**Kick-off: 100-vial sample tray**

Builders of gas chromatographs want to run a hundred samples overnight without an operator. They will fit our tray to their own machines: a vial tray with a built-in handler that carries each vial to the injector and back. We expect 3,000 a year.

**Vials.** Body 11.7 ± 0.2 mm, neck 8.2 mm under the cap, up to 34.5 mm high, 5 g.

**Mounting.** Three M4 threads in faces 20 mm above the surface the tray stands on. From the front thread (x right, y rearward) the others lie at (-116.5, 79.5) and (117.5, 88).

**Handover.** At (-86.7, 78.1), with the vial's foot 65 mm above the standing surface. The injector works there, so no fixed part may come within 15 mm of that vertical line.

**Targets**
- Parked, within 360 mm wide, 490 mm deep and 230 mm high, cable excluded; at most 4 kg.
- Any vial stands in the injector within 10 s of the handler reaching it.
- One full tray a day, every vial out and back, for five years.
- Samples tempered by water at up to 0.17 bar, through hose of 6.35 mm bore. Condensate and solvent drips leave through the same size of hose.
- Vials lift out in batches, without tools.
- 24 V, 20 W, through one 8 mm cable that survives a 50 N tug. The host commands the tray, and its stop must cut all motion.
- A vial in transit stays held if power fails.
- A hand may push moving parts to the end of their travel with 50 N in a line, or 6 N m in turning, without damage.

**Our side.** We are a small-robot maker with our own moulding, casting and metal shops. Our moulds' slides run only along the mould's main axes. Assembly is by hand.

---

**A hundred vials within one arm's reach**

The layout follows from the footprint and the handover point. A carousel with all the vials on one ring, 15 mm apart, needs a radius of 1500 / 2π = 239 mm, and I have 180. With several rings it fits, but the tempering water must then pass through a rotating joint. A bridge over a 10 × 10 grid fits too, but its rail has to run on past the grid and over the injector. So the vials stand still in rings and a polar arm works from the middle: it turns, reaches and lifts.

I put the turning axis 274 mm behind the front thread and 23 mm to its left, which places the handover 206 mm away. Five rings at radii of 80 to 140 mm, with twenty vials each, make the hundred. They divide into four quadrants of 25, which are the batches that lift out. A tab at the inner edge of each slides under a ledge, and a latch with a thumb wedge snaps under the pan's rim.

A quadrant is a water jacket in PP, which welds well and stands most solvents. At 0.17 bar the floor carries about 0.017 MPa × 13,000 mm² = 220 N, so it is welded to the pockets by stays as well as round its rim. The hose barbs point outward at 26.7° to the quadrant's middle, where our mould slides cannot go. Two loose core pins form their bores and lift out with each moulding.

Below lies a pan, in PP too, whose floor falls 0.4° to a drain spigot. Everything stands on one A380 die casting. It gives me three legs, the hub's seat, the stop pegs and bosses at many heights in one piece, where folded sheet would need a bracket for each. The left leg's edge passes 21 mm from the handover line.

**Turning a little more than a circle**

The claw hangs 21 mm to the left of the arm's middle, and it comes at each vial from the side. The two rows on either side of the stop are 17.8° apart. Reaching all the rows takes 342°, plus 7° because the claw's offset angle differs between rings, plus 7° for the sideways approach: about 356°. A plain finger and peg, 8 and 7 mm wide at a radius of 43 mm, would leave only 340°. So the turntable's finger pushes a loose steel ring round until the ring meets a cast peg, and that allows 370°.

At the handover the claw needs about 2.4 N to snap onto a neck, by my estimate, or 0.5 N m. A 0.21 N m NEMA 17 motor cannot do that directly, and one of its steps would be 6.5 mm at that radius. A 16 to 144 tooth belt gives 9 to 1, 0.9 N m rated, and 0.72 mm a step. At 90°/s the motor turns at only 135 rpm. The spindle runs in two 6804 bearings, loaded by a wave washer so that they have no play.

The wires must follow that turn. Slip rings would allow endless turning, which I don't need, and they wear. I use an 18-way ribbon on edge, coiled like a clock spring under the belt wheel. It only bends. Its leads rise through the hollow spindle and turn with it.

**Reaching 206 mm without wobble**

At full reach the claw is about 207 mm ahead of the guide's middle. A play of 0.1 mm across 30 mm of plain rollers would grow to 0.7 mm there, about half of the 1.5 mm that I let the claw swing past a neck to seat it. So an extruded aluminium beam carries a 9 mm miniature ball rail, and its long block sits on the turret.

A 24-tooth brass pinion of module 0.5 drives an acetal rack. The 0.12 N m motor gives 0.12 / 0.006 = 20 N at stall, and I rate the axis at 9 N. Accelerating 0.4 kg to 120 mm/s in 0.1 s takes 0.5 N, which leaves ample force for the guide's seals and the cable. The guide block lies against two dowels, whose holes are cut in one set-up with the motor's bore, so nobody sets the mesh by hand. The travel of 141 mm takes the claw from 73 to 212 mm. A flat cable rolls in the arm's left half at a radius of 12.5 mm.

**Picking one neck out of a full row**

Lifting the whole arm would mean about 0.4 kg and a brake. I lift only the gripper, in a tower at the arm's end: 25 g with a vial. A 20 mm can-stack motor turns a screw of 3 mm lead. The weight puts 0.25 × 3 / 2π = 0.12 N mm on the screw, which friction and detent torque hold without current. From carrying height to handover is 54 mm, out of 56 mm of travel.

A powered gripper would need another motor and more wires on the lightest part of the machine. Mine has one fixed finger and one jaw shut by a spring with about 1.4 N. It goes down beside a vial, swings onto the neck and lifts under the cap, so a power cut changes nothing. Both fingers are PBT-GF30, thinned at the ends to pass between neighbours. A magnet and a Hall sensor tell whether a neck is there.

PC-ABS shells close the arm. It is 37 mm wide because the buffers and the lift's frame reach 16 mm from its middle.

**Building and opening it**

The hub, spindle, belt drive and main board go onto the casting first, then the turntable and chassis. With the rotation at mid travel, the ribbon is wound and its tray screwed on from below. Pan, covers and quadrants follow. The arm is built on the bench and drops onto the chassis's dowel hole and slot with four screws. It lifts off the same way, once the shells and the pinion are off and the flat cable is unclamped and unplugged.

**Against the brief**

- Capacity: met, 4 × 25 vials in 12.6 mm pockets. The margin is thin at one end of the turn: the innermost vial beside the stop needs 184° of the 185° on that side.
- Size: met. It is 323 of 360 mm wide, 443 of 490 mm deep, and 202 of 230 mm high over the gripper's top tab at the upper stop.
- Mass: met on paper, 3 to 3.5 of 4 kg; to be weighed.
- Mounting: met, with holes over all three threads and soles 20 mm up.
- Handover: met as drawn, with 6 mm of reach to spare and 21 mm of clearance for the 15 asked, but only 1 mm above the lower stop: the tolerances in height must be added up.
- Ten seconds: the worst vial needs a turn of about 330°, or 3.7 s. Three lifts take 2.9 s and seating 0.5 s. With acceleration that is about 8 s; to be tested, since the lift motor runs at 900 rpm.
- Five years: to be tested over 365,000 carries, mainly on the ribbon and the acetal parts.
- Water at 0.17 bar: about 5 MPa in the floor. Creep and the weld are to be tested. The jacket does not vent itself, so it is filled with its outlet held up.
- Drips: not yet met, though the plastic stands condensate and most solvents. Strong solvents would craze a PC-ABS pan, so it is PP, like the quadrants. The few that swell PP, such as toluene, are still a shortfall unless they are wiped up. We must ask the buyer whether he runs them; if so, the pan needs another plastic. The floor falls only 2 mm on its way to the drain, and PP warps more, so the fall must be made steeper, and checked on the first mouldings.
- Batches without tools: met when dry, by thumb latches and with the arm turned aside. With water, hoses must be pulled off their barbs, so self-closing couplings have to be added.
- Power: 24 V met; 20 W to be measured.
- Cable tug: the gland plate sees 16 MPa at its bend; the gland's grip is to be tested.
- Host stop: met. Its run line enables all three motor drivers.
- Held vial: met. The jaw's spring holds a vial of 0.05 N with 1.4 N, without current.
- Hand loads: to be tested. 6 N m puts 140 N on a 7 mm peg, or 4 MPa in shear, and twists the stop ring's tab to about 50 MPa. 50 N puts 26 MPa in the neck of the steel end-stop flag, and about 64 MPa of twist in the bend at its foot, but the buffer's post takes it only while its screw is tight, so that gets threadlocker. I have no figure for the lift's plastic carriage or the open jaw; both must be worked out for 50 N.

Some weak spots must be mended before release. The lift can drive the claw into the quadrants, so over the tray the controller must halt it 39 mm below its upper stop, with the claw still 3.5 mm above them. There are no encoders, so a lost step shows only at the next homing, which must come before each vial. The lift's slot is open to dust and needs a brush strip. A sharp knock can bend the gripper cap's thin cheek until it lands on the fingers, so it needs a thicker wall. An open jaw passes an upright neighbour by only about 0.7 mm, and can touch one that leans in its pocket, so the pockets must hold vials straighter.

design.py (build123d, millimetres) builds the pieces and their assembly, and ends with product, the parts list, where each made piece names the folder of its shop programs. Its other words: bodies: what moves as one, the first standing still; joins: how the copies of a body hold; joints: a tree, each at 0 in the pose drawn; stops: copies that meet at the end of a range; couples: gears, screws, belts and cables; followers: pushed along until they touch; springs: their two ends; cables: drawn only; order: each copy with the way it comes from, and how far; show: about six seconds of the product at work; pushed: stays until it is moved on; part_of: the larger machine; in_place: wound, tied or threaded where it sits; yearly: how many are made in a year; spec: the ratings, loads, sizes and flows of such a product; aside: pushed off its place meanwhile; drives: what moves each axis; tools: tool points with their payload; unit: two parts of one bought reducer or screw. Part 1 of 4:

FILE: design.py
"""100-vial sample tray of a gas chromatograph: a cylindrical robot that turns, reaches and lifts."""
import functools
import math

from build123d import *


# ---- bracket: the turret's axis is the origin, the legs point to -y
DECK, DECK_T = 59, 2.5
SIDE_L, SIDE_R, CREASE_Y = -115, 148.5, -139.5
BODY_R = 148.5  # round rear of the body
RIM_T = 2.8  # inside of the body's wall at its foot, from the outline at the deck
DRAFT_OUT, DRAFT_IN = 0.8, 1.3
SHUT_OFF = 3  # the lean of an edge at which a mould's halves shut on each other
LIP_R, LIP_Z = 161.5, 51.5
SOLE, LEG_SLOPE, LEG_T, FINGER_T = 20, 18, 2.5, 2.8
LEFT_ROOT, LEFT_SLANT, LEFT_TIP = -37.5, 45, -233  # where a leg's slanted wall meets the crease, its angle, the finger's end
RIGHT_ROOT, RIGHT_SLANT, RIGHT_TIP = 80, 40, -225
APRON_Y, APRON_Z = -169, 26.5
BAND_X, BAND_H = 142, 0.4
EDGE_W, EDGE_H, EDGE_ENDS, BLEND = 5, 4, {SIDE_L: -118.5, SIDE_R: -73}, 0.9  # the deck's rounded side edges and where they begin; the blend of legs and bosses
PEG_Y, PEG_D, PEG_Z = -205, 4.5, 27
FOOT_W, FOOT_T, FOOT_ROOTS = 2, 2.5, {SIDE_L: -210, SIDE_R: -191}  # the ledge along the inside of each side leg's finger, and where it begins
KEEL_X = 33
KEEL = [(-150, 11.5, 2.2, 56), (-228, 9.5, 2.2, 36), (-251.5, 8.8, 2.2, 36), (-262, 8.5, 7.5, 25)]  # middle leg: y, half width of sole and ridge, top
KEEL_RIB_T, KEEL_RIB_Z, KEEL_LEDGE = 2.4, (58.5, 36.8), (-190, 12.2, 24.5)  # the rib on its ridge; the ledge on its right flank: end, half width, top
TOE_Y, TOE_HALF, TOE_Z = -279, 8.3, 24.5
HOST_BOSSES = [(-93.5, -194.5, 43.5, 13), (140.5, -186, 46, 13), (23, -274, 26.5, 14.5)]  # x, y, top, diameter; M4 screws into the chromatograph
HOST_SINK, HOST_SINK_D = 3.4, 8.6
HUB_SEAT, HUB_PAD_D, HUB_BOLT_R, HUB_BOLT_ANGLES = 59.5, 66, 24.5, (60, 180, 300)
COVER_Z, COVER_T = 4, 0.8  # bottom cover
COVER_BOSSES = [(-100, -111), (124, -115), (-88, 88), (120, 35)]
RIB_Z, RIB_T, BOSS_D = 48, 2.2, 6.5
DECK_WINDOWS = [(113, -30, 54), (62, 78, 44), (-86, 0, 44)]  # x, y, diameter; they lighten the deck under the pan
HOST_LEAD_D, MOTOR_LEAD_D, SENSOR_LEAD_D, LINK_LEAD_D = 4, 2.4, 1.6, 3
DECK_TIES = [(75, -22, HOST_LEAD_D), (75, 30, HOST_LEAD_D), (75, 60, MOTOR_LEAD_D), (56, 215, SENSOR_LEAD_D)]  # radius, angle, thickest lead; they keep the leads outside wheel and belt
TIE_W, TIE_Z, TIE_HOLE, STUB_T, STUB_L = 6.6, 42.5, 3.2, 2.6, 7  # each tie runs through two holes in the deck, and draws its leads up against a cast stub
PAN_SCREWS = [(x, y) for x in (-80, 80) for y in (-50, 50)]
PAN_PEG_R, PAN_PEG_D, PAN_PEG_ANGLES = 100, 5, (0, 120, 240)  # three flat pegs centre and clock the pan, however it shrinks
DRAIN_X, DRAIN_Z = -138, 40  # spigot for tubing of 6.35 bore
INLET_ANGLE, INLET_R, INLET_Z, NOTCH_W, NOTCH_TOP, GLAND_HOLE = 55, 142.6, 18, 26, 31, 16.2  # cable inlet for an M16 gland
GLAND_PLATE_W, GLAND_PLATE_T, GLAND_PLATE_TOP, GLAND_FOOT_R, GLAND_SCREW_R, GLAND_SCREW_Y = 50, 2.5, 36, 123, 129, 19
CLIP_X, CLIP_Y, CLIP_W, CLIP_SEAT = 127, -130, 9, 2.6
CLIP_PROFILE = [(13, 0), (12.8, 1.5), (10, 4), (-4, 4), (-7.5, 8.5), (-13.5, 8.5), (-19.3, 6.6), (-19.4, 4.6), (-13, 6.3), (-8.6, 6.3), (-5.6, 2.4), (-5.4, 0)]

# ---- pan and quadrants
PAN_R, PAN_RIM, PAN_SKIRT, PAN_WELL_R, WALL = 161.5, 73, 64, 151.4, 2
CORNER_R, TROUGH_CORNER_R, TIGHT_CORNER_R = WALL / 2, 0.8, WALL / 4  # the walls' inside corners; smaller beside the quadrants' floors, and behind crisp edges that would sink
PAN_FLOOR, PAN_FALL, QUAD_SEAT = 68.4, 0.4, 70  # the floor falls to the drain, and the quadrants stand clear of it
COLLAR_R, COLLAR_TOP, COLLAR_LIP_R, COLLAR_LIP_Z = 63.8, 101.5, 59, 105.5
SLOT_R, SLOT_W, SLOT_L, SLOTS = 156, 3.2, 15.6, 20
NUB_R, NUB_D, NUB_ANGLE, NUB_Z = 62.2, 7.2, 315, 98
QUAD_R0, QUAD_R1, QUAD_GAP, QUAD_TOP, QUAD_RIM, QUAD_T, QUAD_DRAFT = 65.2, 151.6, 3.6, 100, 0.8, 1.8, 2.5
WELD_Z, FLANGE_H, FLANGE_R0, FLANGE_R1, FLANGE_GAP, FLANGE_HALF = 77.7, 3, 64.5, 153, 1.4, 106
POCKET_R0, POCKET_PITCH, POCKETS, ROW_ANGLE, ROWS = 80, 15, 5, 17.8, 5
POCKET_D, MOUTH_D, MOUTH_H, POCKET_FLOOR = 12.6, 18.7, 4.5, 80  # for vials of 11.7 +- 0.2
SLEEVE_Z = POCKET_FLOOR - 1.6  # the pockets' underside
BULGE_D = 20.6  # the side walls swell round the two innermost corner pockets
SEAM_W, STAY_L, STAY_T, MELT, FLASH_W = 2.1, 9, 1.3, 0.5, 0.8  # hot-plate weld: a flat seam, stays in its plane, the height that each half gives up, and its flash
BARB_ANGLE, BARB_Z, BARB_SEAT, BARB_L, BARB_D, BARB_BORE = 26.7, 83.5, 153.1, 11.4, 6.6, 3.2  # for tubing of 6.35 bore
RIDGE_D, RIDGE_PITCH, RIDGES, BARB_NOSE = 7.5, 3.1, 3, 1.1
TAB_R, TAB_W, TAB_PLAY, LEDGE_R, SILL_Z = 58.5, 10, 0.1, 61.3, 76  # a quadrant's inner tab lies under a ledge in the pan's collar
LATCH_W, LATCH_LEDGE, LATCH_NOTCH = 14.6, PAN_RIM - WALL - 0.1, 1  # the flange is notched on each side of the latch
LATCH = [(150.9, WELD_Z), (153.1, WELD_Z), (153.35, 82.5), (154.8, 82.5), (155.85, 68), (156.9, 68), (158.4, LATCH_LEDGE - 0.5), (158.4, LATCH_LEDGE), (157.1, LATCH_LEDGE),
         (156.9, 73.4), (160.3, 73.5), (160.3, 74.1), (156.5, 77.3), (155.9, 84.3), (150.9, 84.3)]  # a hook under the pan's rim, and a thumb wedge over it

# ---- rotation drive
BEARING_BORE, BEARING_D, BEARING_W, BEARING_SPLIT = 20, 32, 7, 23.8  # 6804
HUB_D, HUB_FLANGE_D, HUB_LIP_D, HUB_BOTTOM, HUB_TOP, HUB_RIM_D = 38, 58, 29, 29, 63, 62
LOWER_BEARING, UPPER_BEARING = 31, 51.2
WAVE_H, CIRCLIP_T, CIRCLIP_GROOVE = 1.6, 1.2, 33.7  # DIN 472 32 x 1.2
CIRCLIP_Z = UPPER_BEARING + BEARING_W + WAVE_H
SPINDLE_BORE, SPINDLE_END, SHOULDER_D, SPINDLE_FLANGE_D, SPINDLE_FLANGE_Z, PILOT_D, SPINDLE_BOLT_R = 14, 15.5, 22.5, 38, 64, 21, 14.5
KEY_W, KEY_L, KEY_Z, KEY_SEAT, KEYWAY_R = 3, 6, 27, 8.2, 11.4  # parallel key DIN 6885
DOWEL_D, DOWEL_SEAT, DOWEL_SLIP = 3, 2.98, 3.02  # a dowel, and the reamed holes that hold it and that slip over it
DOWEL_SLOT_L = 4  # a pair's second dowel slips into a slot that points at the first, so that their distance is free
RELIEF_D, RELIEF_W = 18.4, 2
WHEEL_SEAT, NUT_H = 22, 6
WHEEL_HUB_D, WHEEL_HUB_BORE, WHEEL_GROOVE_D, WHEEL_GROOVE_W, WHEEL_BOSS_D, WHEEL_BOSS_H = 27, 20.03, 25.6, 2, 31, 6
BELT_PITCH, BELT_W, BELT_TEETH, BELT_Z, BELT_LAND, GROOVE_H = 2, 6, 200, 23.5, 0.254, 0.75  # GT2
WHEEL_TEETH, PULLEY_TEETH, WHEEL_W, WHEEL_GATE_W, WHEEL_GATE_T = 144, 16, 8, 4, 0.7
WHEEL_R, PULLEY_R = (n * BELT_PITCH / (2 * math.pi) for n in (WHEEL_TEETH, PULLEY_TEETH))
BELT_C = 112.5  # axis to axis, for a belt of 400
BELT_SLANT = math.asin((WHEEL_R - PULLEY_R) / BELT_C)
FIN_R, FIN_TOP, FIN_SENSOR_Z = 36, 35, 39
MOTOR_PLATE_Z, MOTOR_PLATE_T, MOTOR_BOSS_X = 30.5, 2, 31
MOTOR_PILOT = 22  # NEMA 14 and 17
NEMA17 = dict(side=42.3, length=25, holes=31, deep=4.5, corner=4.5, caps=(6, 7))
NEMA14 = dict(side=35, length=28, holes=26, deep=4.5, corner=4, caps=(7, 8))
SHAFT_D, SHAFT_L, SHAFT_FLAT = 5, 24, 0.5
SENSOR_EAR, SENSOR_EAR_T, SENSOR_PIP, PIP_D, PIP_HOLE = 7, 1.5, 2, 1.5, 1.55  # slotted sensor: its screw and its pip lie on either side of the slot
COIL_W, COIL_T, COIL_TURNS, COIL_EXIT = 11.4, 0.65, 2.7, 216  # clock spring: a ribbon cable on edge, 18 ways at 0.635; its turns at mid travel, and the angle at which it leaves
DRUM_R, FENCE_R, COIL_WALL, WEAVE_W, WEAVE_PITCH = 21, 42, 1.5, 3, 9  # it lies between the wheel's drum and the tray's fence, and is woven through three slots in each
TRAY_Z, TRAY_TOP, TRAY_EAR_T, TRAY_EAR_W, TRAY_SCREW_X, TRAY_TIE_R, TRAY_TIE_ANGLE = 4.8, 18, 2, 10, 53, 51, 243
TRAY_FLOOR, TRAY_CORNER_R = TRAY_Z + COIL_WALL, COIL_WALL / 2
BOARD_T = 1.6
MAIN_L, MAIN_W, MAIN_Y, MAIN_Z = 120, 72, -92, 45
MAIN_SOCKETS = {"J1": (39, -29), "J2": (16, -29), "J3": (1, -29), "J4": (-20, -29), "J5": (-41, -29)}  # host, rotation motor, radial motor, link, rotation sensor
MAIN_HOLES = [(x * (MAIN_L / 2 - 5), y * (MAIN_W / 2 - 5)) for x in (-1, 1) for y in (-1, 1)]

# ---- rotation stop: a finger of the turntable carries a loose ring along until it meets a peg, which allows a little over one turn
TURN = 185  # each way from +y
STOP_T, STOP_D, STOP_W, STOP_TAB_R, STOP_FINGER_W, STOP_FINGER_R, STOP_PEG_R, STOP_PEG_D, STOP_PEG_H = 2, 68, 16, 47, 8, 52, 43, 7, 2.8
STOP_SWING = TURN - 180 + math.degrees(math.atan2(STOP_W / 2, STOP_TAB_R) + math.asin(STOP_FINGER_W / 2 / math.hypot(STOP_W / 2, STOP_TAB_R)))
STOP_PEG_ANGLE = STOP_SWING + math.degrees(math.asin((STOP_W + STOP_PEG_D) / 2 / STOP_PEG_R))

# ---- turret; from here on +y runs along the arm toward the gripper
ARM_TURN = -1.8
TURNTABLE_Z, TURNTABLE_T, CHASSIS_T = 68, 2.5, 4
STANDOFF_L, STANDOFF_AF, STANDOFF_X, STANDOFF_Y, STANDOFF_TAP, SPIGOT_HOLE, SPIGOT_D, SPIGOT_L = 38.5, 8, 27, 30, 9, 6, 5.95, 2
TURNTABLE_TOP = TURNTABLE_Z + TURNTABLE_T
CHASSIS_Z = TURNTABLE_TOP + STANDOFF_L
CHASSIS_TOP = CHASSIS_Z + CHASSIS_T
STANDOFFS = [(x * STANDOFF_X, y * STANDOFF_Y) for x in (-1, 1) for y in (-1, 1)]
LID_R, LID_Z, LID_DRAFT, VAULT_TOP, VAULT_R = 62.5, 103, 5, 127.2, 215
CHANNEL_HALF, CHANNEL_Z, LABEL_X, LABEL_W = 19.3, 117.7, 20.8, 9.5
LID_SCREW_Y, LID_SEAT = 42, 1.8
LINK_L, LINK_W, LINK_GAP = 34, 22, 3  # link board and arm board
LINK_HOLES = [(-13, -7), (13, -7)]
LINK_SOCKETS = {"J1": (-7, -1.5), "J3": (5.5, -1.5), "J2": (0, 4)}  # the link lead's two plugs, flat cable
ARM_SOCKETS = {"J1": (-11, 7.3), "J3": (-2.5, 7.3), "J4": (4.7, 7.3), "J5": (11.9, 7.3)}  # lift motor; lift, Hall and radial sensor
ARM_RIBBON_SOCKET = (-4, -1.4)
LINK_WAYS = ["LIFT_A1", "LIFT_A2", "LIFT_B1", "LIFT_B2", "+5V", "GND", "RADIAL_HOME", "LIFT_HOME", "HALL", "GND"]
TURRET_LINK, ARM_LINK = (-35, -6), (-116, 155.5)

# ---- radial slide: a miniature ball rail under the arm runs in a block on the turret
RADIAL_IN, RADIAL_OUT = -23, 118
GUIDE_X, GUIDE_REAR, GUIDE_L, GUIDE_W, GUIDE_WAIST, GUIDE_H, GUIDE_PITCH, GUIDE_SINK = -3.5, -136.5, 185, 9, 7.4, 6.5, 20, 3.5  # profile rail, miniature 9
BLOCK_Y, BLOCK_W, BLOCK_L, BLOCK_STEEL, BLOCK_H, BLOCK_GAP, BLOCK_PITCH, BLOCK_TAP = 4.5, 20, 39.9, 29.9, 10, 2, (15, 16), 3  # its long block
SADDLE_T, SADDLE_LEFT, SADDLE_RIGHT, SADDLE_EAR = 2, -18.7, 16.2, 4
SADDLE_TOP = CHASSIS_TOP + SADDLE_T
GUIDE_SEAT = SADDLE_TOP + BLOCK_H
GUIDE_HOLES = [GUIDE_REAR + GUIDE_L / 2 + k * GUIDE_PITCH for k in range(-4, 5)]
BLOCK_SCREWS = [(GUIDE_X + i * BLOCK_PITCH[0] / 2, BLOCK_Y + j * BLOCK_PITCH[1] / 2) for i in (-1, 1) for j in (-1, 1)]
SADDLE_DOWELS = [(GUIDE_X - (BLOCK_W + DOWEL_D) / 2, BLOCK_Y + j * 13) for j in (-1, 1)]  # the block lies against them, and they stand in the chassis: that sets the mesh
SADDLE_SCREWS = [(x, y) for x in (-15.2, 12.5) for y in (-29.5, 27)]
SADDLE_REAR, SADDLE_FRONT = SADDLE_SCREWS[0][1] - SADDLE_EAR, SADDLE_SCREWS[1][1] + SADDLE_EAR
MAST_X, MAST_Z, MAST_TIP, MAST_REAR, MAST_STEM, MAST_W, MAST_NECK_Z = -13.5, 132, -3, -24, 6.5, 11, 124  # on the left it carries the flat cable
FLAG_X, FLAG_Z, FLAG_TIP, FLAG_FRONT, FLAG_W, FLAG_ROOT = 12.2, 143.8, 5.2, -6, 8, 16  # on the right it is home flag and end stop
MODULE, PINION_TEETH, BACKLASH, PINION_X, PINION_Y, PINION_Z, PINION_W = 0.5, 24, 0.06, 9.5, 4.5, 123.6, 5
PINION_BORE, PINION_HUB_D, PINION_L, PINION_VENT, PINION_SCREW = 5.03, 10, 10.4, 3, 7.3
PINION_R = MODULE * PINION_TEETH / 2
RACK_Z, RACK_FACE, RACK_H, RACK_BEHIND, RACK_AHEAD = 123.8, 4.5, 15.2, 79, 17  # teeth behind and ahead of the pinion
RACK_SCREWS, RACK_SCREW_Z = (-112, -70, -28, 13), 136.4
SPINE_T, SPINE_TOP, RAIL_REAR, RAIL_FRONT, FOOT_H, FENCE_W, FENCE_H, TROUGH_X, TROUGH_T = 3, 157, -141, 48.5, 5, 1.2, 1.4, -11.8, 1.5
BUFFER_D, BUFFER_L = 9, 12
BUFFERS = [(FLAG_FRONT - RADIAL_IN + BUFFER_D / 2, 139.2), (FLAG_FRONT - FLAG_W - RADIAL_OUT - BUFFER_D / 2, 133.5)]
RAIL_TIES, RAIL_TIE_Z, RAIL_SENSOR_Y = (-60, -2), 151, 14
RIBBON_W, RIBBON_T, RIBBON_LANE, LOOP_R, LOOP_Y = 5.5, 0.3, -9.3, 12.5, 1  # flat cable, 10 ways at 0.5; the radius and centre of its rolling loop
CLAMP_L, CLAMP_T, CLAMP_PITCH, CLAMP_OFFSET, CLAMP_RELIEF, RAIL_CLAMP_Y = 10, 3.8, 5.5, 4.1, 1.5, -85
CUSHION_T, CUSHION_L, CUSHION_R, CUSHION_Y, CUSHION_SEAT = 2, 3.5, 0.5, -2.9, 1.8  # the clamp's rubber pad is squeezed by 16 % on a cable of 0.12, and by 25 % on one of 0.3
RISER_X, RISER_Y = MAST_X - (SADDLE_T + RIBBON_T) / 2, MAST_REAR + MAST_STEM / 2

# ---- arm shells
ARM_HALF, ARM_BOTTOM, ARM_FRONT, ARM_EDGE, SEAM, TONGUE = 18.5, 118.5, 83, 2.2, 0.2, 0.85
ARM_OPENING, OPENING_REAR, OPENING_FRONT = 15.8, -143.9, 81.5  # the open underside: its half width, and its ends at the seam
ARM_PROFILE = [(ARM_FRONT, ARM_BOTTOM), (ARM_FRONT, 200.5), (47.5, 200.5), (39.3, 160.5), (-84, 160.5), (-90.5, 172), (-142, 172), (-146.5, ARM_BOTTOM)]
SHELL_SCREWS = [(-137, 143, SPINE_T / 2), (27.5, 152.5, SPINE_T / 2), (52.3, 185.7, 0)]  # y, z, and where the bosses end
WELL_D, WELL_FLOOR = 5.8, 2.2
LIFT_SLOT_X, LIFT_SLOT_Z0, LIFT_SLOT_Z1 = -15, 120.8, 196.4  # its left edge, and its ends at the seam

# ---- lift
LIFT_DOWN, LIFT_CARRY, LIFT_UP, LEAD = -50, 5, 6, 3  # the lower stop, the height at which a vial is carried, the upper stop
FRAME_T, FRAME_X, FRAME_LEFT, FRAME_FRONT, FRAME_FOOT_Y, FRAME_HEAD_Y, FRAME_FLOOR, FRAME_ROOF = 1.5, 13, -14.5, 80.5, 50.3, 57.1, 122.4, 195.9
FRAME_REAR, FRAME_LIP_X = 35, 7.2  # the web runs back over the frame block, and a lip of the floor stiffens it there
PACK_W, PACK_BOTTOM, WAY_D, WAY_Z = 18, 124, 9, 141.5  # the frame block lies face to face between rail and frame; the lift's leads and their plugs pass through it
PACK_SCREWS = [(y, z) for y in (38.5, 45.5) for z in (133.5, 153.5)]  # y and z; they come through the rail
FRAME_SCREWS = [*PACK_SCREWS[:2], (50, 130), (50, 153.5)]  # they come through the frame
PACK_DOWELS, PACK_DOWEL_L, RAIL_DOWEL_DEPTH = [(42, 127.5), (42, 148.5)], 16, 5
ANCHOR_Y, ANCHOR_TIP, ANCHOR_Z0, ANCHOR_Z1, ANCHOR_TIE = 49.6, -7.5, 159, 171, (-4, 162.5)  # the frame's tab for the Hall lead
SCREW_X, SCREW_Y, SCREW_D, JOURNAL_D, CAN_D, CAN_H, EAR_R, EAR_T, EAR_ANGLE, EAR_HOLE = 0.5, 65, 3.5, 3, 20, 14, 12.5, 0.8, 72, 2.6
CAN_HOLE, CAN_Z = CAN_D + 0.5, FRAME_FLOOR - FRAME_T - EAR_T  # the motor rises through the floor, with its ears under it
EARS = [(SCREW_X + k * EAR_R * math.cos(math.radians(EAR_ANGLE)), SCREW_Y + k * EAR_R * math.sin(math.radians(EAR_ANGLE))) for k in (1, -1)]
TOP_BUSH_D, TOP_BUSH_L, TOP_BUSH_FLANGE = 4.5, 2, (7.5, 0.75)
RODS, ROD_BORE, ROD_D, ROD_TAP, FORK_W = [(-10.5, 74), (9.3, 76)], 4, 3.95, 5, 4.1  # the carriage slides on the first, and its fork on the second
ROD_X, ROD_Y = RODS[0]
CARRIAGE_TOP, CARRIAGE_T, PRONG_T, BUSH_D, PAD_T, PAD_RIGHT, CARRIAGE_DRAFT = 188.4, 2, 3.9, 7.6, 4.3, 1.2, 0.6
NUT_D, NUT_FLATS, NUT_FLANGE, NUT_FLOAT, NUT_PLAY = 7, 5, 0.9, 0.25, 0.1  # the lead nut floats in a fork, so that the screw only lifts; it is 1.5 wider over its corners than the fork
HALL_LEAD_D, HALL_LANE, HALL_CLIP_Y, HALL_CLIP_Z = 1.2, -12.5, 68, (182, 185)
NECK_Z, NECK_TOP, NECK_X0, NECK_X1, NECK_SEAT = 172.5, 188, -10.4, -0.6, 82.5
NECK_X, NECK_MID, INSERT_D, INSERT_L = -4.9, (NECK_Z + NECK_TOP) / 2, 4, 4  # the gripper's screw, between its two dowels
NECK_DOWELS, NECK_DOWEL_D, NECK_DOWEL_L, NECK_DOWEL_SEAT, NECK_DOWEL_SLIP = (NECK_Z + 2, NECK_TOP - 2), 2, 8, 1.98, 2.02
LIFT_SENSOR = (61.5, 191.9)  # y and z of its beam, which the flag shuts from 3.5 up to 1.4 past the upper stop

# ---- gripper
CAP_X0, CAP_X1, CAP_Z0, CAP_Z1, CAP_REAR, CAP_FRONT, CAP_T = -21.7, 15, 166.5, 194, 84, 105, 1.7
CAP_TAB, CAP_CHEEK_Z, CAP_SLOT_X, CAP_SCREW, CAP_KEYHOLE = (-10.4, 0, 162.6), 155.5, -16.8, (8.5, 172.5), (7.2, 179)
CAP_CORNER_R, CAP_HEM, CAP_RECESS = 0.8, 155.1, 0.45  # its inside corners, its cheek's lower edge at the rear, and the recess under its floor
CAP_PIP, CAP_PIP_H = (-20.5, -17.5, 95, 100), 2  # a small tab on its top: from and to in x and in y
PALM_Y, JAW_Y, JAW_T = 87, 98.7, 3
FINGER_RELIEF, RELIEF_Z, LEAD_IN = 1.7, 149.5, 0.8  # the fingers' ends are thinned and bevelled, to slip between the caps of a full row
SPLINT_H, SPLINT_TOP, VIAL_ROOM = 2.7, 168, 12.8  # a rib inside each finger stiffens its thin end, and is hollowed round the vial's cap
CLAW_X, CLAW_Y, CLAW_Z0, CLAW_Z1, CLAW_TIP, CLAW_HEEL, NECK_R = -21, 93.3, 137.3, 141.8, -24.5, -13.2, 4.1  # holds a vial's neck of 8.2
GRIP_H, GRIP_LIP, GRIP_RAMP, GRIP_BEVEL, JAW_SHUT = 2.9, 0.5, 25, 1.2, 0.6
JAW_X0, JAW_X1, JAW_TOP = -19.6, -10.9, 191.2
FINGER = [(JAW_X0, CAP_CHEEK_Z), (-17.4, CAP_CHEEK_Z), (-17.3, 148), (-18.6, CLAW_Z1), (CLAW_TIP, CLAW_Z1), (CLAW_TIP + 0.7, CLAW_Z0), (CLAW_HEEL - LEAD_IN, CLAW_Z0),
          (CLAW_HEEL, CLAW_Z0 + 2 * LEAD_IN), (JAW_X1, 168.6)]
SPUR = [(-17.4, 153.8), (-19.2, 153.8), (-19.2, 152.4), (-17.4, 152.4)]
PIVOT_X, PIVOT_Y, PIVOT_Z, PIVOT_D, KNUCKLE_W, JAW_OPEN = -13.9, 95.5, 180, 2, 6, 7.7
PIVOT_L, PIVOT_SEAT, JAW_BORE = 12, 1.98, 2.03
SPRING_Z, SPRING_D, SPRING_WIRE, SPRING_FREE, SPRING_COILS = 188.5, 4, 0.5, 15.7, 8
STOP_Z, HALL_Z, HALL_Y, HALL_SOCKET, HALL_SOCKET_H = 171, 160, 94.2, (3.5, 187.5), 5

CABLE_D, PLUG_AT, PLUG_W, PLUG_L, PLUG_H = 8, (203.3, 62), 24, 32, 14

UP = (Align.CENTER, Align.CENTER, Align.MIN)
DOWN = (Align.CENTER, Align.CENTER, Align.MAX)


def tan(degrees):
    return math.tan(math.radians(degrees))


def polar(r, degrees):
    return r * math.cos(math.radians(degrees)), r * math.sin(math.radians(degrees))


def level(z):
    return Plane.XY.offset(z)


def across(y):
    """The upright plane at y, drawn in x and z; it faces -y."""
    return Plane.XZ.offset(-y)


def outline(plane, points, radius=0):
    """A polygon on a plane, facing as the plane does."""
    if sum(a[0] * b[1] - a[1] * b[0] for a, b in zip(points, [*points[1:], points[0]])) < 0:
        points = points[::-1]
    with BuildSketch() as sketch:
        Polygon(*points, align=None)
        if radius:
            fillet(sketch.vertices(), radius)
    return plane * sketch.face()


def rectangle(u0, u1, v0, v1):
    return [(u0, v0), (u1, v0), (u1, v1), (u0, v1)]


def drafted(face, height, angle=0):
    """The face drawn out along its normal (against it, if height is negative), the walls leaning in by the angle."""
    way = face.normal_at() * math.copysign(1, height)
    solid = Solid.extrude(face, way * abs(height))
    walls = [f for f in solid.faces() if abs(f.normal_at().dot(way)) < 0.5]
    return solid.draft(walls, Plane(face.center(), z_dir=way), angle) if angle else solid


def block(x0, x1, y0, y1, z0, z1):
    return Solid.make_box(x1 - x0, y1 - y0, z1 - z0, Plane((x0, y0, z0)))


def peg(start, way, d, length, angle=0):
    """A round boss or core pin of diameter d at its start, narrowing by the angle."""
    plane = Plane(start, z_dir=way)
    return Solid.make_cone(d / 2, d / 2 - length * tan(angle), length, plane) if angle else Solid.make_cylinder(d / 2, length, plane)


def turned(profile):
    """A profile of (radius, z) revolved about z."""
    return Solid.revolve(outline(Plane.XZ, profile), 360, Axis.Z)


def rings(shape, z):
    """The shape's circular edges at a height, from the axis outward."""
    return shape.edges().filter_by(GeomType.CIRCLE).filter_by_position(Axis.Z, z - 0.1, z + 0.1).sort_by(SortBy.RADIUS)


def dowel_slot(mouth, way, along, depth):
    """A milled slot, as wide as the reamed hole that slips over a dowel."""
    with BuildSketch() as plan:
        SlotOverall(DOWEL_SLOT_L, DOWEL_SLIP)
    return drafted(Plane(mouth, x_dir=along, z_dir=way) * plan.face(), depth)


# ================================================================ base
GLAND_SCREWS = [tuple(Vector(GLAND_SCREW_R, side * GLAND_SCREW_Y).rotate(Axis.Z, INLET_ANGLE))[:2] for side in (-1, 1)]
TRAY_SCREWS = [(side * TRAY_SCREW_X, 0) for side in (-1, 1)]


def leg_top(y):
    return DECK - (CREASE_Y - y) * tan(LEG_SLOPE)


def body_plan(inset=0, z=0):
    with BuildSketch() as plan:
        Circle(BODY_R - inset)
        add(outline(Plane.XY, rectangle(SIDE_L + inset, SIDE_R - inset, CREASE_Y + inset, 0)))
        add(outline(Plane.XY, rectangle(SIDE_L + inset, 200, CREASE_Y + inset, 200)), mode=Mode.INTERSECT)
    return level(z) * plan.face()


def between_sides():
    """All that lies between the two side walls, ahead of the body and above the soles."""
    rear, front = CREASE_Y + 1, TOE_Y - 60
    foot = (DECK - SOLE) * tan(DRAFT_OUT)
    return drafted(outline(across(rear), [(SIDE_L, DECK), (SIDE_L + foot, SOLE), (SIDE_R - foot, SOLE), (SIDE_R, DECK)]), rear - front)


def under_slope(inset=0):
    """All that lies under the deck and the legs' sloping tops."""
    far = -300
    return drafted(outline(Plane.YZ.offset(-250), [(250, DECK - inset), (CREASE_Y, DECK - inset), (far, leg_top(far) - inset), (far, -50), (250, -50)]), 500)


def past_finger(side, tip):
    """All that lies ahead of a side leg's finger, whose end leans back."""
    return drafted(outline(level(SOLE), rectangle(side - 100, side + 100, TOE_Y - 60, tip)), DECK - SOLE, -SHUT_OFF)


def leg(side, root, slant, tip, wall=0, end=None):
    """A side leg: a gusset that runs out into a thin finger. With wall, the room inside it as far as end."""
    out = math.copysign(1, side)
    edge = lambda x: CREASE_Y - abs(x - root) * tan(slant) + wall / math.cos(math.radians(slant))
    inner = side - out * (FINGER_T + 0.4)
    if wall:
        x = root + out * (CREASE_Y - end + wall / math.cos(math.radians(slant))) / tan(slant)
        plan = [(root, edge(root)), (x, end), (inner, end), (inner, edge(root))]
    else:
        plan = [(root, CREASE_Y + 5), (root, CREASE_Y), (inner, edge(inner)), (inner, tip), (side + out * 3, tip), (side + out * 3, CREASE_Y + 5)]
    with BuildPart() as part:
        add(drafted(outline(level(SOLE - bool(wall)), plan), DECK - SOLE + 2, DRAFT_IN if wall else DRAFT_OUT))
        add(under_slope(wall), mode=Mode.INTERSECT)
        if not wall:
            add(past_finger(side, tip), mode=Mode.SUBTRACT)
            top = max(part.faces().filter_by(lambda f: f.normal_at().Z > 0.9), key=lambda f: f.area)
            fillet([e for e in top.edges() if e.center().Y < CREASE_Y - 1 and out * (e.center().X - side) < 1], BLEND)
    return part.part


def deck_edge(side):
    """What is taken off the deck's side edge, which runs out into the leg's slope."""
    out, top = math.copysign(1, side), DECK + BAND_H * (side > 0)
    start, end = (side - out * EDGE_W, top), (side, DECK - EDGE_H)
    with BuildSketch() as section:
        with BuildLine():
            ThreePointArc(start, (side - out * EDGE_W * 0.35, top - EDGE_H * 0.35), end)
            Polyline(end, (side + out * 3, end[1]), (side + out * 3.4, top + 2), (start[0] - out * 0.2, top + 2), start)
        make_face()
    edge = Solid.extrude(across(EDGE_ENDS[side]) * section.face(), (0, -100, 0))
    return edge & drafted(outline(level(top + 2), rectangle(-200, 200, CREASE_Y - 20, EDGE_ENDS[side])), -10, 10)


def apron(wall=0):
    """The slope between the side legs, and the drum that rises out of it."""
    low, drop = SOLE - bool(wall), wall * 1.5
    with BuildPart() as part:
        add(drafted(outline(Plane.YZ.offset(SIDE_L + 15), [(CREASE_Y + 1, DECK - drop), (CREASE_Y, DECK - drop), (APRON_Y + wall + 0.3, APRON_Z - drop + wall * 1.1), (APRON_Y + wall, low), (CREASE_Y + 1, low)]), SIDE_R - SIDE_L - 30))
        add(peg((0, 0, DECK - wall * 1.2), (0, 0, -1), 2 * (LIP_R - wall * 1.3), DECK - wall * 1.2 - low, -DRAFT_IN if wall else -DRAFT_OUT))
        add(block(-200, 200, -200, CREASE_Y + 1, 0, DECK), mode=Mode.INTERSECT)
    return part.part


def keel(wall=0):
    """The long middle leg, a hollow ridge."""
    rows = [(y, half - wall, 0.9, top - 4.5) for y, half, _, top in KEEL[:3]] if wall else KEEL
    sections = []
    for k, (y, half, ridge, top) in enumerate(rows):
        low, lead = SOLE - bool(wall), 1 if wall and k == 2 else 0
        points = [(-half, low), (half, low), (half - 0.15, SOLE + 2.5), (ridge, top), (-ridge, top), (0.15 - half, SOLE + 2.5)]
        sections.append(Wire.make_polygon([(KEEL_X + x, y + lead * (z - low) * 0.2, z) for x, z in points]))
    return Solid.make_loft(sections, ruled=True)


@functools.cache
def bracket_skin():
    with BuildPart() as fore:
        add(leg(SIDE_L, LEFT_ROOT, LEFT_SLANT, LEFT_TIP))
        add(leg(SIDE_R, RIGHT_ROOT, RIGHT_SLANT, RIGHT_TIP))
        add(apron())
        add(between_sides(), mode=Mode.INTERSECT)
    with BuildPart() as skin:
        add(drafted(body_plan(0, DECK), -DECK, DRAFT_OUT))
        add(peg((0, 0, DECK), (0, 0, -1), 2 * LIP_R, DECK - LIP_Z, 1.5).intersect(block(-200, 200, CREASE_Y, 200, 0, DECK)))
        add(fore.part)
        add(keel())
        (rear, _, _, _), (front, _, _, low) = KEEL[:2]
        rib = drafted(outline(Plane.YZ.offset(KEEL_X - 5), [(rear, KEEL_RIB_Z[0]), (front, KEEL_RIB_Z[1]), (front, low - 1), (rear, low - 1)]), 10)
        add(rib & drafted(outline(level(DECK), rectangle(KEEL_X - KEEL_RIB_T / 2, KEEL_X + KEEL_RIB_T / 2, front + 0.5, rear + 1)), -25, -DRAFT_OUT))
        end, half, top = KEEL_LEDGE
        add(drafted(outline(level(SOLE), rectangle(KEEL_X + 6, KEEL_X + half, end, APRON_Y + 2)), top - SOLE, 3))
        add(drafted(outline(level(SOLE), [(KEEL_X - TOE_HALF, -258), (KEEL_X - TOE_HALF, TOE_Y), (KEEL_X + TOE_HALF - 2, TOE_Y), (KEEL_X + TOE_HALF, TOE_Y + 2), (KEEL_X + TOE_HALF, -258)]), TOE_Z - SOLE, 3))
        add(drafted(outline(level(TOE_Z - 1), rectangle(KEEL_X - 1.4, KEEL_X + 1.4, TOE_Y + 0.5, -257)), 3.5, 5))
        for x, y, top, d in HOST_BOSSES:
            boss = peg((x, y, top), (0, 0, -1), d, top - SOLE, -DRAFT_OUT)
            add(boss.fillet(BLEND, [boss.edges().sort_by(Axis.Z)[-1]]))
            add(peg((x, y, top - HOST_SINK), (0, 0, 1), HOST_SINK_D, 8, -3), mode=Mode.SUBTRACT)
        for side, tip in ((SIDE_L, LEFT_TIP), (SIDE_R, RIGHT_TIP)):
            inward = -math.copysign(1, side)
            add(drafted(outline(level(SOLE), rectangle(side + inward * 2, side + inward * (FINGER_T + 0.4 + FOOT_W), tip + 0.3, FOOT_ROOTS[side]), 0.8), FOOT_T, 3))
        add(peg((SIDE_R - FINGER_T - 1.2, PEG_Y, SOLE), (0, 0, 1), PEG_D, PEG_Z - SOLE, 3))
        add(drafted(outline(level(DECK), rectangle(BAND_X - 0.5, SIDE_R - 0.5, CREASE_Y + 0.5, -62)), BAND_H, 45))
        add([deck_edge(side) for side in (SIDE_L, SIDE_R)], mode=Mode.SUBTRACT)
        add(peg((0, 0, DECK), (0, 0, 1), HUB_PAD_D + 1, HUB_SEAT - DECK + 0.4, 10))  # the hub's seat, with its machining stock
        for side in (-1, 1):  # the stop ring's pegs
            add(peg((*polar(STOP_PEG_R, 90 + side * STOP_PEG_ANGLE), DECK), (0, 0, 1), STOP_PEG_D, STOP_PEG_H, 2))
    return skin.part


@functools.cache
def bracket_casting():
    """The die casting before machining."""
    ceiling = DECK - DECK_T
    with BuildPart() as room:
        add(drafted(body_plan(RIM_T, -1), ceiling, DRAFT_IN))
        add(drafted(body_plan(RIM_T + ceiling * tan(DRAFT_IN), ceiling - 1), 1, 45))
        for x, y in COVER_BOSSES:  # a rib runs from the hub through each boss to the wall
            add(drafted(outline(Plane((0, 0, RIB_Z), x_dir=(x, y, 0), z_dir=(0, 0, 1)), rectangle(23, 220, -RIB_T / 2, RIB_T / 2)), 10, -2), mode=Mode.SUBTRACT)
        add(turned([(20.5, ceiling + 1), (21, RIB_Z), (24, RIB_Z), (24.5, ceiling + 1)]), mode=Mode.SUBTRACT)
        bosses = [(x, y, COVER_Z, 6) for x, y in COVER_BOSSES] + [(x, BELT_C, MOTOR_PLATE_Z, BOSS_D) for x in (-MOTOR_BOSS_X, MOTOR_BOSS_X)]
        bosses += [(x, y, GLAND_PLATE_TOP, BOSS_D) for x, y in GLAND_SCREWS]
        bosses += [(x, MAIN_Y + y, MAIN_Z, BOSS_D) for x, y in MAIN_HOLES] + [(*polar(HUB_BOLT_R, a), RIB_Z + 2, 7.6) for a in HUB_BOLT_ANGLES] + [(CLIP_X, CLIP_Y, 52, BOSS_D)]
        bosses += [(x, y, TRAY_TOP, 6) for x, y in TRAY_SCREWS]
        for x, y, z, d in bosses:
            add(peg((x, y, z), (0, 0, 1), d, DECK - z, -DRAFT_OUT), mode=Mode.SUBTRACT)
        for r, angle, d in DECK_TIES:
            stub = outline(level(TIE_Z + d), rectangle(r - STUB_T / 2, r + STUB_T / 2, -STUB_L / 2, STUB_L / 2), 1)
            add(drafted(stub, DECK - TIE_Z - d, -DRAFT_IN).rotate(Axis.Z, angle), mode=Mode.SUBTRACT)
        add(drafted(outline(level(FIN_SENSOR_Z), rectangle(-FIN_R - SENSOR_EAR - 3, -FIN_R + SENSOR_PIP + 2.4, -2.5, 2.5), 2), DECK - FIN_SENSOR_Z, -DRAFT_IN), mode=Mode.SUBTRACT)
    with BuildPart() as fore_room:
        add(leg(SIDE_L, LEFT_ROOT, LEFT_SLANT, LEFT_TIP, LEG_T, -203))
        add(leg(SIDE_R, RIGHT_ROOT, RIGHT_SLANT, RIGHT_TIP, LEG_T, -184))
        add(apron(LEG_T))
        add(keel(LEG_T - 0.2))
        add(drafted(outline(level(DECK), rectangle(-200, 200, CREASE_Y, 0)), -DECK, DRAFT_OUT), mode=Mode.SUBTRACT)
        for x, y, _, d in HOST_BOSSES[:2]:
            add(peg((x, y, SOLE - 2), (0, 0, 1), d - 1, 40, -DRAFT_IN), mode=Mode.SUBTRACT)
    with BuildPart() as lip_room:
        add(peg((0, 0, LIP_Z - 1), (0, 0, 1), 2 * (LIP_R - LEG_T), ceiling - LIP_Z + 1, 3))
        add(drafted(outline(level(DECK), rectangle(SIDE_L - 0.1, 200, -200, 200)), -10, 3).intersect(block(-200, 200, -200, 0, 0, DECK)), mode=Mode.SUBTRACT)
        add(drafted(body_plan(0, DECK), -10, DRAFT_OUT), mode=Mode.SUBTRACT)
    with BuildPart() as casting:
        add(bracket_skin())
        for hollow in (room, fore_room, lip_room):
            add(hollow.part, mode=Mode.SUBTRACT)
        for x, y, top, _ in HOST_BOSSES[:2]:
            add(peg((x, y, SOLE), (0, 0, 1), 7, top - SOLE - HOST_SINK - 3, 2), mode=Mode.SUBTRACT)
        for x, y, d in DECK_WINDOWS:
            add(peg((x, y, ceiling), (0, 0, 1), d, DECK_T, 3), mode=Mode.SUBTRACT)
        notch = NOTCH_W / 2
        add(drafted(outline(Plane.YZ.offset(INLET_R), [(-notch - 0.8, -1), (notch + 0.8, -1), (notch, NOTCH_TOP), (-notch, NOTCH_TOP)], 0.9), 12).rotate(Axis.Z, INLET_ANGLE), mode=Mode.SUBTRACT)
    return casting.part


# holes in the bracket: x, y, z of the mouth, diameter, depth
BRACKET_TAPS_ABOVE = [(*polar(HUB_BOLT_R, a), HUB_SEAT, 4, HUB_SEAT - RIB_Z) for a in HUB_BOLT_ANGLES] + [(CLIP_X, CLIP_Y, DECK, 3, 7)]
BRACKET_HOLES_ABOVE = [(x, y, top - HOST_SINK, 4.5, 4) for x, y, top, _ in HOST_BOSSES] + [(x, y, DECK, 3.4, DECK_T) for x, y in PAN_SCREWS] + [(DRAIN_X, 0, DECK, 12, DECK_T)]  # the pan's screws have room for PP's varying shrinkage
BRACKET_HOLES_ABOVE += [(*polar(r + side * (TIE_W + 1) / 2, angle), DECK, TIE_HOLE, DECK_T) for r, angle, _ in DECK_TIES for side in (-1, 1)]
BRACKET_REAMED = [(*polar(PAN_PEG_R, a), DECK, PAN_PEG_D, DECK_T) for a in PAN_PEG_ANGLES]
BRACKET_TAPS_BELOW = ([(x, y, COVER_Z, 3, 7) for x, y in COVER_BOSSES] + [(x, BELT_C, MOTOR_PLATE_Z, 3, 7) for x in (-MOTOR_BOSS_X, MOTOR_BOSS_X)]
                      + [(x, MAIN_Y + y, MAIN_Z, 3, 7.5) for x, y in MAIN_HOLES] + [(x, y, GLAND_PLATE_TOP, 3, 9) for x, y in GLAND_SCREWS] + [(-FIN_R - SENSOR_EAR, 0, FIN_SENSOR_Z, 2, 6)]
                      + [(x, y, TRAY_TOP, 3, 7) for x, y in TRAY_SCREWS])
BRACKET_PIP = (SENSOR_PIP - FIN_R, 0, FIN_SENSOR_Z)
COARSE = {2: 0.4, 2.5: 0.45, 3: 0.5, 4: 0.7}


def blind_tap(mouth, way, d, depth):
    """A tapped hole at its major diameter, with the tap drill's run-out and point."""
    core, run = (d - COARSE[d]) / 2, depth + 3 * COARSE[d]
    return Plane(mouth, z_dir=way) * turned([(0, 0), (d / 2, 0), (d / 2, depth), (core, depth), (core, run), (0, run + 0.6 * core)])


def make_bracket():
    with BuildPart() as bracket:
        add(bracket_casting())
        add(peg((0, 0, HUB_SEAT), (0, 0, 1), HUB_PAD_D + 4, 2), mode=Mode.SUBTRACT)
        add(peg((0, 0, HUB_SEAT), (0, 0, -1), HUB_D, 6), mode=Mode.SUBTRACT)
        for x, y, z, d, depth in BRACKET_TAPS_ABOVE + BRACKET_HOLES_ABOVE + BRACKET_REAMED:
            add(peg((x, y, z), (0, 0, -1), d, depth + 0.5), mode=Mode.SUBTRACT)
        for x, y, z, d, depth in BRACKET_TAPS_BELOW:
            add(blind_tap((x, y, z), (0, 0, 1), d, depth), mode=Mode.SUBTRACT)
        add(Pos(BRACKET_PIP) * turned([(0, 0), (PIP_HOLE / 2, 0), (PIP_HOLE / 2, 2), (0, 2 + 0.3 * PIP_HOLE)]), mode=Mode.SUBTRACT)
    return bracket.part


def make_reader_clip(profile=CLIP_PROFILE):
    with BuildPart() as clip:
        add(drafted(outline(Plane.YZ.offset(-CLIP_W), profile), 2 * CLIP_W))
        add(drafted(outline(Plane.XY, rectangle(-CLIP_W / 2, CLIP_W / 2, -25, 20)), 10, 1), mode=Mode.INTERSECT)
        with Locations((0, 0, 4)):
            CounterBoreHole(1.7, 3.2, 4 - CLIP_SEAT)
    return clip.part


def bottom_cover_plan():
    with BuildSketch() as plan:
        add(body_plan(RIM_T + 0.8))
        fillet([v for v in plan.vertices() if math.hypot(v.X, v.Y) > BODY_R], 3)
        with Locations(*COVER_BOSSES):
            Circle(1.8, mode=Mode.SUBTRACT)
    return plan.face()

def bent_strip(plane, corners, t, radius):
    """The section of a bent strip of thickness t, from the corners of its middle line."""
    points = [Vector(*c) for c in corners]
    ways = [(b - a).normalized() for a, b in zip(points, points[1:])]
    normals = [Vector(-w.Y, w.X) * (t / 2) for w in ways]
    shifts = [normals[0], *(a + b for a, b in zip(normals, normals[1:])), normals[-1]]
    with BuildSketch() as section:
        add(outline(Plane.XY, [tuple(p + s)[:2] for p, s in zip(points, shifts)] + [tuple(p - s)[:2] for p, s in zip(points, shifts)][::-1]))
        for p, s, a, b in zip(points[1:], shifts[1:], ways, ways[1:]):
            inward = math.copysign(1, a.cross(b).Z)
            fillet(section.vertices().sort_by_distance(p + s * inward)[0], radius)
            fillet(section.vertices().sort_by_distance(p - s * inward)[0], radius + t)
    return plane * section.face()


def make_bottom_cover():
    with BuildPart() as cover:
        extrude(bottom_cover_plan(), COVER_T, dir=(0, 0, 1))
    return cover.part


GLAND_PLATE_BOTTOM = COVER_Z + 0.3


def make_gland_plate():
    """It anchors the host cable to the casting: it hangs on two bosses, and bears on the wall beside the notch"""
    r, z = INLET_R - GLAND_PLATE_T / 2, GLAND_PLATE_TOP - GLAND_PLATE_T / 2
    with BuildPart() as plate:
        extrude(bent_strip(Plane.XZ, [(GLAND_FOOT_R, z), (r, z), (r, GLAND_PLATE_BOTTOM)], GLAND_PLATE_T, GLAND_PLATE_T), GLAND_PLATE_W / 2, both=True)
        add(peg((INLET_R, 0, INLET_Z), (-1, 0, 0), GLAND_HOLE, GLAND_PLATE_T), mode=Mode.SUBTRACT)
        with Locations(*[(GLAND_SCREW_R, side * GLAND_SCREW_Y, GLAND_PLATE_TOP) for side in (-1, 1)]):
            Hole(1.7, GLAND_PLATE_T)
    return plate.part


DRAIN_TOP, WELL_Z, LEDGE_Z = PAN_FLOOR + DRAIN_X * tan(PAN_FALL), PAN_FLOOR - 1.5, WELD_Z + FLANGE_H + TAB_PLAY


def drain_bore():
    return Pos(DRAIN_X, 0) * turned([(0, DRAIN_Z), (1.6, DRAIN_Z), (2, DRAIN_TOP - 1), (3.3, DRAIN_TOP + 0.3), (0, DRAIN_TOP + 0.3)])


def over_floor(drop=0):
    """All that lies above the pan's sloping floor."""
    return block(-200, 200, -200, 200, 0, 20).rotate(Axis.Y, -PAN_FALL).translate((0, 0, PAN_FLOOR - drop))


def at_each_tab(profile, width):
    """A length of the revolved profile at each quadrant's tab"""
    length = turned(profile) & drafted(outline(level(SILL_Z), rectangle(TAB_R - 5, QUAD_R0 + 5, -width / 2, width / 2)), 30, -1)
    return [length.rotate(Axis.Z, angle) for angle in range(0, 360, 90)]


@functools.cache
def pan_skin():
    """The pan as seen from above, solid down to the deck."""
    with BuildPart() as skin:
        add(turned([(0, DECK), (PAN_R - 4, DECK), (PAN_R - 4, PAN_SKIRT), (PAN_R, PAN_SKIRT), (PAN_R - 0.2, PAN_RIM), (PAN_WELL_R + 0.2, PAN_RIM), (PAN_WELL_R - 0.2, WELL_Z), (COLLAR_R + 0.1, WELL_Z),
                    (COLLAR_R - 0.8, COLLAR_TOP), (COLLAR_LIP_R, COLLAR_TOP), (COLLAR_LIP_R - 0.2, COLLAR_LIP_Z), (0, COLLAR_LIP_Z)]))
        fillet(rings(skin, PAN_RIM), 0.6)
        fillet(rings(skin, COLLAR_TOP)[0], CORNER_R)
        add(peg((0, 0, WELL_Z - 1), (0, 0, 1), 2 * PAN_WELL_R + 2, 5).cut(over_floor()))
        fillet(skin.edges().filter_by(GeomType.ELLIPSE), TROUGH_CORNER_R)
        add(peg((*polar(NUB_R, NUB_ANGLE), WELL_Z), (0, 0, 1), NUB_D + 0.1, NUB_Z - WELL_Z, 0.8))
        for angle in range(0, 360, 90):  # three seats for each quadrant
            for r, turn in ((75, 0), (142, -30), (142, 30)):
                add(drafted(outline(level(QUAD_SEAT), rectangle(r - 5, r + 5, -0.5, 0.5)), WELL_Z - QUAD_SEAT, -2).rotate(Axis.Z, angle + turn))
        for angle in range(45, 360, 90):  # bars that set the quadrants apart
            for r in (80, 140):
                add(drafted(outline(level(PAN_RIM), rectangle(r - 0.6, r + 0.6, -QUAD_GAP - 0.1, QUAD_GAP + 0.1)), WELL_Z - PAN_RIM, -1.5).rotate(Axis.Z, angle))
        with BuildSketch(level(PAN_RIM)):
            with PolarLocations(SLOT_R, SLOTS):
                Rectangle(SLOT_W, SLOT_L)
        extrude(amount=-WALL, mode=Mode.SUBTRACT)
        with BuildSketch(level(PAN_RIM)):  # a finger's way to each latch
            with PolarLocations(PAN_R - 2, 4):
                Rectangle(6, SLOT_L)
        extrude(amount=-0.7, mode=Mode.SUBTRACT)
        add(at_each_tab([(LEDGE_R + 0.3, SILL_Z), (COLLAR_R + 1, SILL_Z), (COLLAR_R + 1, COLLAR_TOP + 1), (LEDGE_R - 0.5, COLLAR_TOP + 1), (LEDGE_R, LEDGE_Z)], TAB_W + 1), mode=Mode.SUBTRACT)
        add(drain_bore(), mode=Mode.SUBTRACT)
    return skin.part


def make_pan():
    rim = PAN_RIM - WALL
    with BuildPart() as room:  # the underside
        add(turned([(COLLAR_R, DECK - 1), (COLLAR_R + 0.2, PAN_FLOOR), (PAN_WELL_R + 0.3, PAN_FLOOR), (PAN_WELL_R + 0.5, DECK - 1)]))
        add(over_floor(WALL), mode=Mode.SUBTRACT)
        fillet(room.edges().filter_by(GeomType.ELLIPSE), CORNER_R)
        for x, y in PAN_SCREWS:
            add(peg((x, y, DECK - 1), (0, 0, 1), 6.2, 12, -1), mode=Mode.SUBTRACT)
        for angle in range(15, 360, 30):
            add(drafted(outline(level(DECK - 1), rectangle(COLLAR_R - 1, PAN_WELL_R + 1, -0.5, 0.5)), 12, -0.7).rotate(Axis.Z, angle), mode=Mode.SUBTRACT)
    with BuildPart() as well:  # the turret stands in it; its wall steps in over each tab's window, and that step is the ledge
        add(turned([(0, DECK - 1), (COLLAR_R - 1.5, DECK - 1), (COLLAR_R - 2.7, COLLAR_TOP - WALL), (COLLAR_LIP_R - 1.7, COLLAR_TOP - WALL), (COLLAR_LIP_R - 1.9, COLLAR_LIP_Z + 1), (0, COLLAR_LIP_Z + 1)]))
        fillet(rings(well, COLLAR_TOP - WALL)[-1], TIGHT_CORNER_R)
        add(at_each_tab([(LEDGE_R - 1.8, LEDGE_Z), (COLLAR_R, LEDGE_Z), (COLLAR_R, COLLAR_TOP), (LEDGE_R - 2.2, COLLAR_TOP)], TAB_W + 4.4), mode=Mode.SUBTRACT)
    with BuildPart() as channel:  # under the rim
        add(turned([(PAN_WELL_R + 2.1, DECK - 1), (PAN_WELL_R + 2.4, rim), (PAN_R - 2.1, rim), (PAN_R - 1.85, DECK - 1)]))
        fillet(rings(channel, rim), TIGHT_CORNER_R)
    with BuildPart() as pan:
        add(pan_skin())
        add(room.part, mode=Mode.SUBTRACT)
        add(channel.part, mode=Mode.SUBTRACT)
        add(well.part, mode=Mode.SUBTRACT)
        add(peg((*polar(NUB_R - 0.5, NUB_ANGLE), DECK), (0, 0, 1), NUB_D - 2.4, NUB_Z - WALL - DECK, 0.8), mode=Mode.SUBTRACT)
        foot = DECK - DECK_T + 0.2
        blade = turned([(0, foot), (PAN_PEG_D / 2 - 0.5, foot), (PAN_PEG_D / 2 - 0.05, foot + 0.7), (PAN_PEG_D / 2 - 0.02, DECK), (PAN_PEG_D / 2 + 0.08, WELL_Z + 0.5), (0, WELL_Z + 0.5)])
        blade &= drafted(outline(level(foot), rectangle(-1, 1, -PAN_PEG_D, PAN_PEG_D)), 12, -0.6)
        add([Rot(0, 0, angle) * Pos(PAN_PEG_R, 0) * blade for angle in PAN_PEG_ANGLES])
        add(peg((DRAIN_X, 0, DRAIN_Z), (0, 0, 1), 6.2, DRAIN_TOP - 1.5 - DRAIN_Z, -1.2))
        add(drain_bore(), mode=Mode.SUBTRACT)
        for x, y in PAN_SCREWS:
            add(peg((x, y, DECK), (0, 0, 1), 2.3, 7.5), mode=Mode.SUBTRACT)
    return pan.part


def sector(z, inset=0, r0=QUAD_R0, r1=QUAD_R1, gap=QUAD_GAP):
    """A quadrant's outline about +x."""
    tip = (gap + inset) * math.sqrt(2)
    with BuildSketch() as plan:
        Circle(r1 - inset)
        Circle(r0 + inset, mode=Mode.SUBTRACT)
        Polygon((tip, 0), (tip + 200, -200), (tip + 200, 200), align=None, mode=Mode.INTERSECT)
    return level(z) * plan.face()


def over_pockets(shape):
    """The shape at each of a quadrant's pockets, row by row."""
    row = [Pos(POCKET_R0 + k * POCKET_PITCH, 0) * shape for k in range(POCKETS)]
    row = row[0].fuse(*row[1:])
    return [row.rotate(Axis.Z, (k - ROWS // 2) * ROW_ANGLE) for k in range(ROWS)]


def latch_section(profile):
    """The profile across the latch's width, with draft."""
    with BuildPart() as latch:
        add(drafted(outline(across(LATCH_W), profile), 2 * LATCH_W))
        add(drafted(outline(level(LATCH_LEDGE - 5), rectangle(140, 170, -LATCH_W / 2, LATCH_W / 2)), 20, 0.6), mode=Mode.INTERSECT)
    return latch.part


def barb_place(side):
    return Rot(0, 0, side * BARB_ANGLE) * Pos(BARB_SEAT, 0, BARB_Z) * Rot(0, 90, 0)


def barb_bore(past_tip=1):
    """It widens outward, so that its core pin draws."""
    start = QUAD_R1 - QUAD_T - 1 - BARB_SEAT
    return peg((0, 0, start), (0, 0, 1), BARB_BORE, BARB_L + past_tip - start, -0.55)


@functools.cache
def quadrant_skin():
    shoulder, r, ridge = WELD_Z + FLANGE_H, BARB_D / 2, RIDGE_D / 2
    ridges = [point for k in reversed(range(RIDGES)) for z in [BARB_L - BARB_NOSE - k * RIDGE_PITCH] for point in ((r, z - 0.4), (ridge, z))]
    barb = turned([(0, -3), (r, -3), *ridges, (r - 0.3, BARB_L - 0.1), (0, BARB_L)])
    saddle = drafted(outline(level(WELD_Z), rectangle(BARB_SEAT - 3, BARB_SEAT + 1, -r - 0.1, r + 0.1)), BARB_Z - WELD_Z, 0.8).cut(under_barb())
    with BuildPart() as pocket:
        add(turned([(0, POCKET_FLOOR), (POCKET_D / 2 - 0.15, POCKET_FLOOR), (POCKET_D / 2, QUAD_TOP - MOUTH_H), (MOUTH_D / 2, QUAD_TOP), (MOUTH_D / 2 + 0.2, QUAD_TOP + 2), (0, QUAD_TOP + 2)]))
        with Locations((0, 0, POCKET_FLOOR)):  # the cross that the vial stands on
            Box(POCKET_D + 1, 1.2, 1, align=UP, mode=Mode.SUBTRACT)
            Box(1.2, POCKET_D + 1, 1, align=UP, mode=Mode.SUBTRACT)
    with BuildPart() as skin:
        add(drafted(sector(WELD_Z, 0, FLANGE_R0, FLANGE_R1, FLANGE_GAP), FLANGE_H))
        add(block(0, 200, -FLANGE_HALF, FLANGE_HALF, WELD_Z, shoulder), mode=Mode.INTERSECT)
        add(block(FLANGE_R1 - LATCH_NOTCH, FLANGE_R1, -LATCH_W / 2 - LATCH_NOTCH, LATCH_W / 2 + LATCH_NOTCH, WELD_Z, shoulder), mode=Mode.SUBTRACT)
        for angle in (-45, 45):
            add(peg((*polar(NUB_R, angle), WELD_Z), (0, 0, 1), NUB_D + 0.6, FLANGE_H), mode=Mode.SUBTRACT)
        extrude(outline(Plane.XZ, [(TAB_R, WELD_Z), (QUAD_R0, WELD_Z), (QUAD_R0, shoulder), (TAB_R + 1, shoulder), (TAB_R, shoulder - 1)]), TAB_W / 2, both=True)
        add(drafted(sector(shoulder), QUAD_TOP + QUAD_RIM - shoulder, QUAD_DRAFT))
        for side in (-1, 1):
            add(peg((*polar(POCKET_R0, side * (ROWS // 2) * ROW_ANGLE), QUAD_TOP + QUAD_RIM), (0, 0, -1), BULGE_D, QUAD_TOP + QUAD_RIM - shoulder, -0.8))
        add(drafted(sector(QUAD_TOP, 2.5), QUAD_RIM + 1, -10), mode=Mode.SUBTRACT)
        add(over_pockets(pocket.part), mode=Mode.SUBTRACT)
        for side in (-1, 1):
            add([barb_place(side) * barb, saddle.rotate(Axis.Z, side * BARB_ANGLE)])
        add(latch_section(LATCH))
    return skin.part


def under_barb():
    """The room under a barb that lies along +x, as high as its axis."""
    r, far = BARB_D / 2, BARB_SEAT + 80
    plan = [(BARB_SEAT, -r - 0.2), (BARB_SEAT + 2, -r - 2), (far, -r - 2), (far, r + 2), (BARB_SEAT + 2, r + 2), (BARB_SEAT, r + 0.2)]
    return drafted(outline(level(WELD_Z), plan), BARB_Z - WELD_Z, SHUT_OFF)


def stays(z):
    """The outlines of the stays, one under each pocket. The middle row's are one baffle, which sends the liquid round the inner pockets"""
    half = STAY_T / 2
    row = [outline(level(z), rectangle(r - STAY_L / 2, r + STAY_L / 2, -half, half)) for r in range(POCKET_R0, POCKET_R0 + POCKETS * POCKET_PITCH, POCKET_PITCH)]
    baffle = outline(level(z), rectangle(POCKET_R0 - STAY_L / 2, QUAD_R1 - 1, -half, half))
    return [baffle] + [stay.rotate(Axis.Z, side * k * ROW_ANGLE) for side in (-1, 1) for k in range(1, ROWS // 2 + 1) for stay in row]


def weld_face():
    """Where top and floor meet: seam, stays and baffle, all in one plane."""
    with BuildSketch() as face:
        add(sector(0, QUAD_T - 0.1 - SEAM_W))
        add(sector(0, QUAD_T - 0.1), mode=Mode.SUBTRACT)
        add(stays(0))
    return [level(WELD_Z) * f for f in face.faces()]


def flash(way):
    """The stock that the weld squeezes out of the top (way 1) or the floor (way -1) lies inside the seam and beside the stays"""
    with BuildSketch() as seam:
        add(sector(0, QUAD_T - 0.3))
        add(sector(0, QUAD_T - 0.1 + FLASH_W), mode=Mode.SUBTRACT)
    rolls = [offset(stay, 0.4, kind=Kind.INTERSECTION, mode=Mode.PRIVATE).face() for stay in stays(WELD_Z)]
    return [drafted(level(WELD_Z) * face, way * MELT * SEAM_W / FLASH_W) for face in seam.faces()] + [drafted(roll, way * (SLEEVE_Z - WELD_Z)) for roll in rolls]
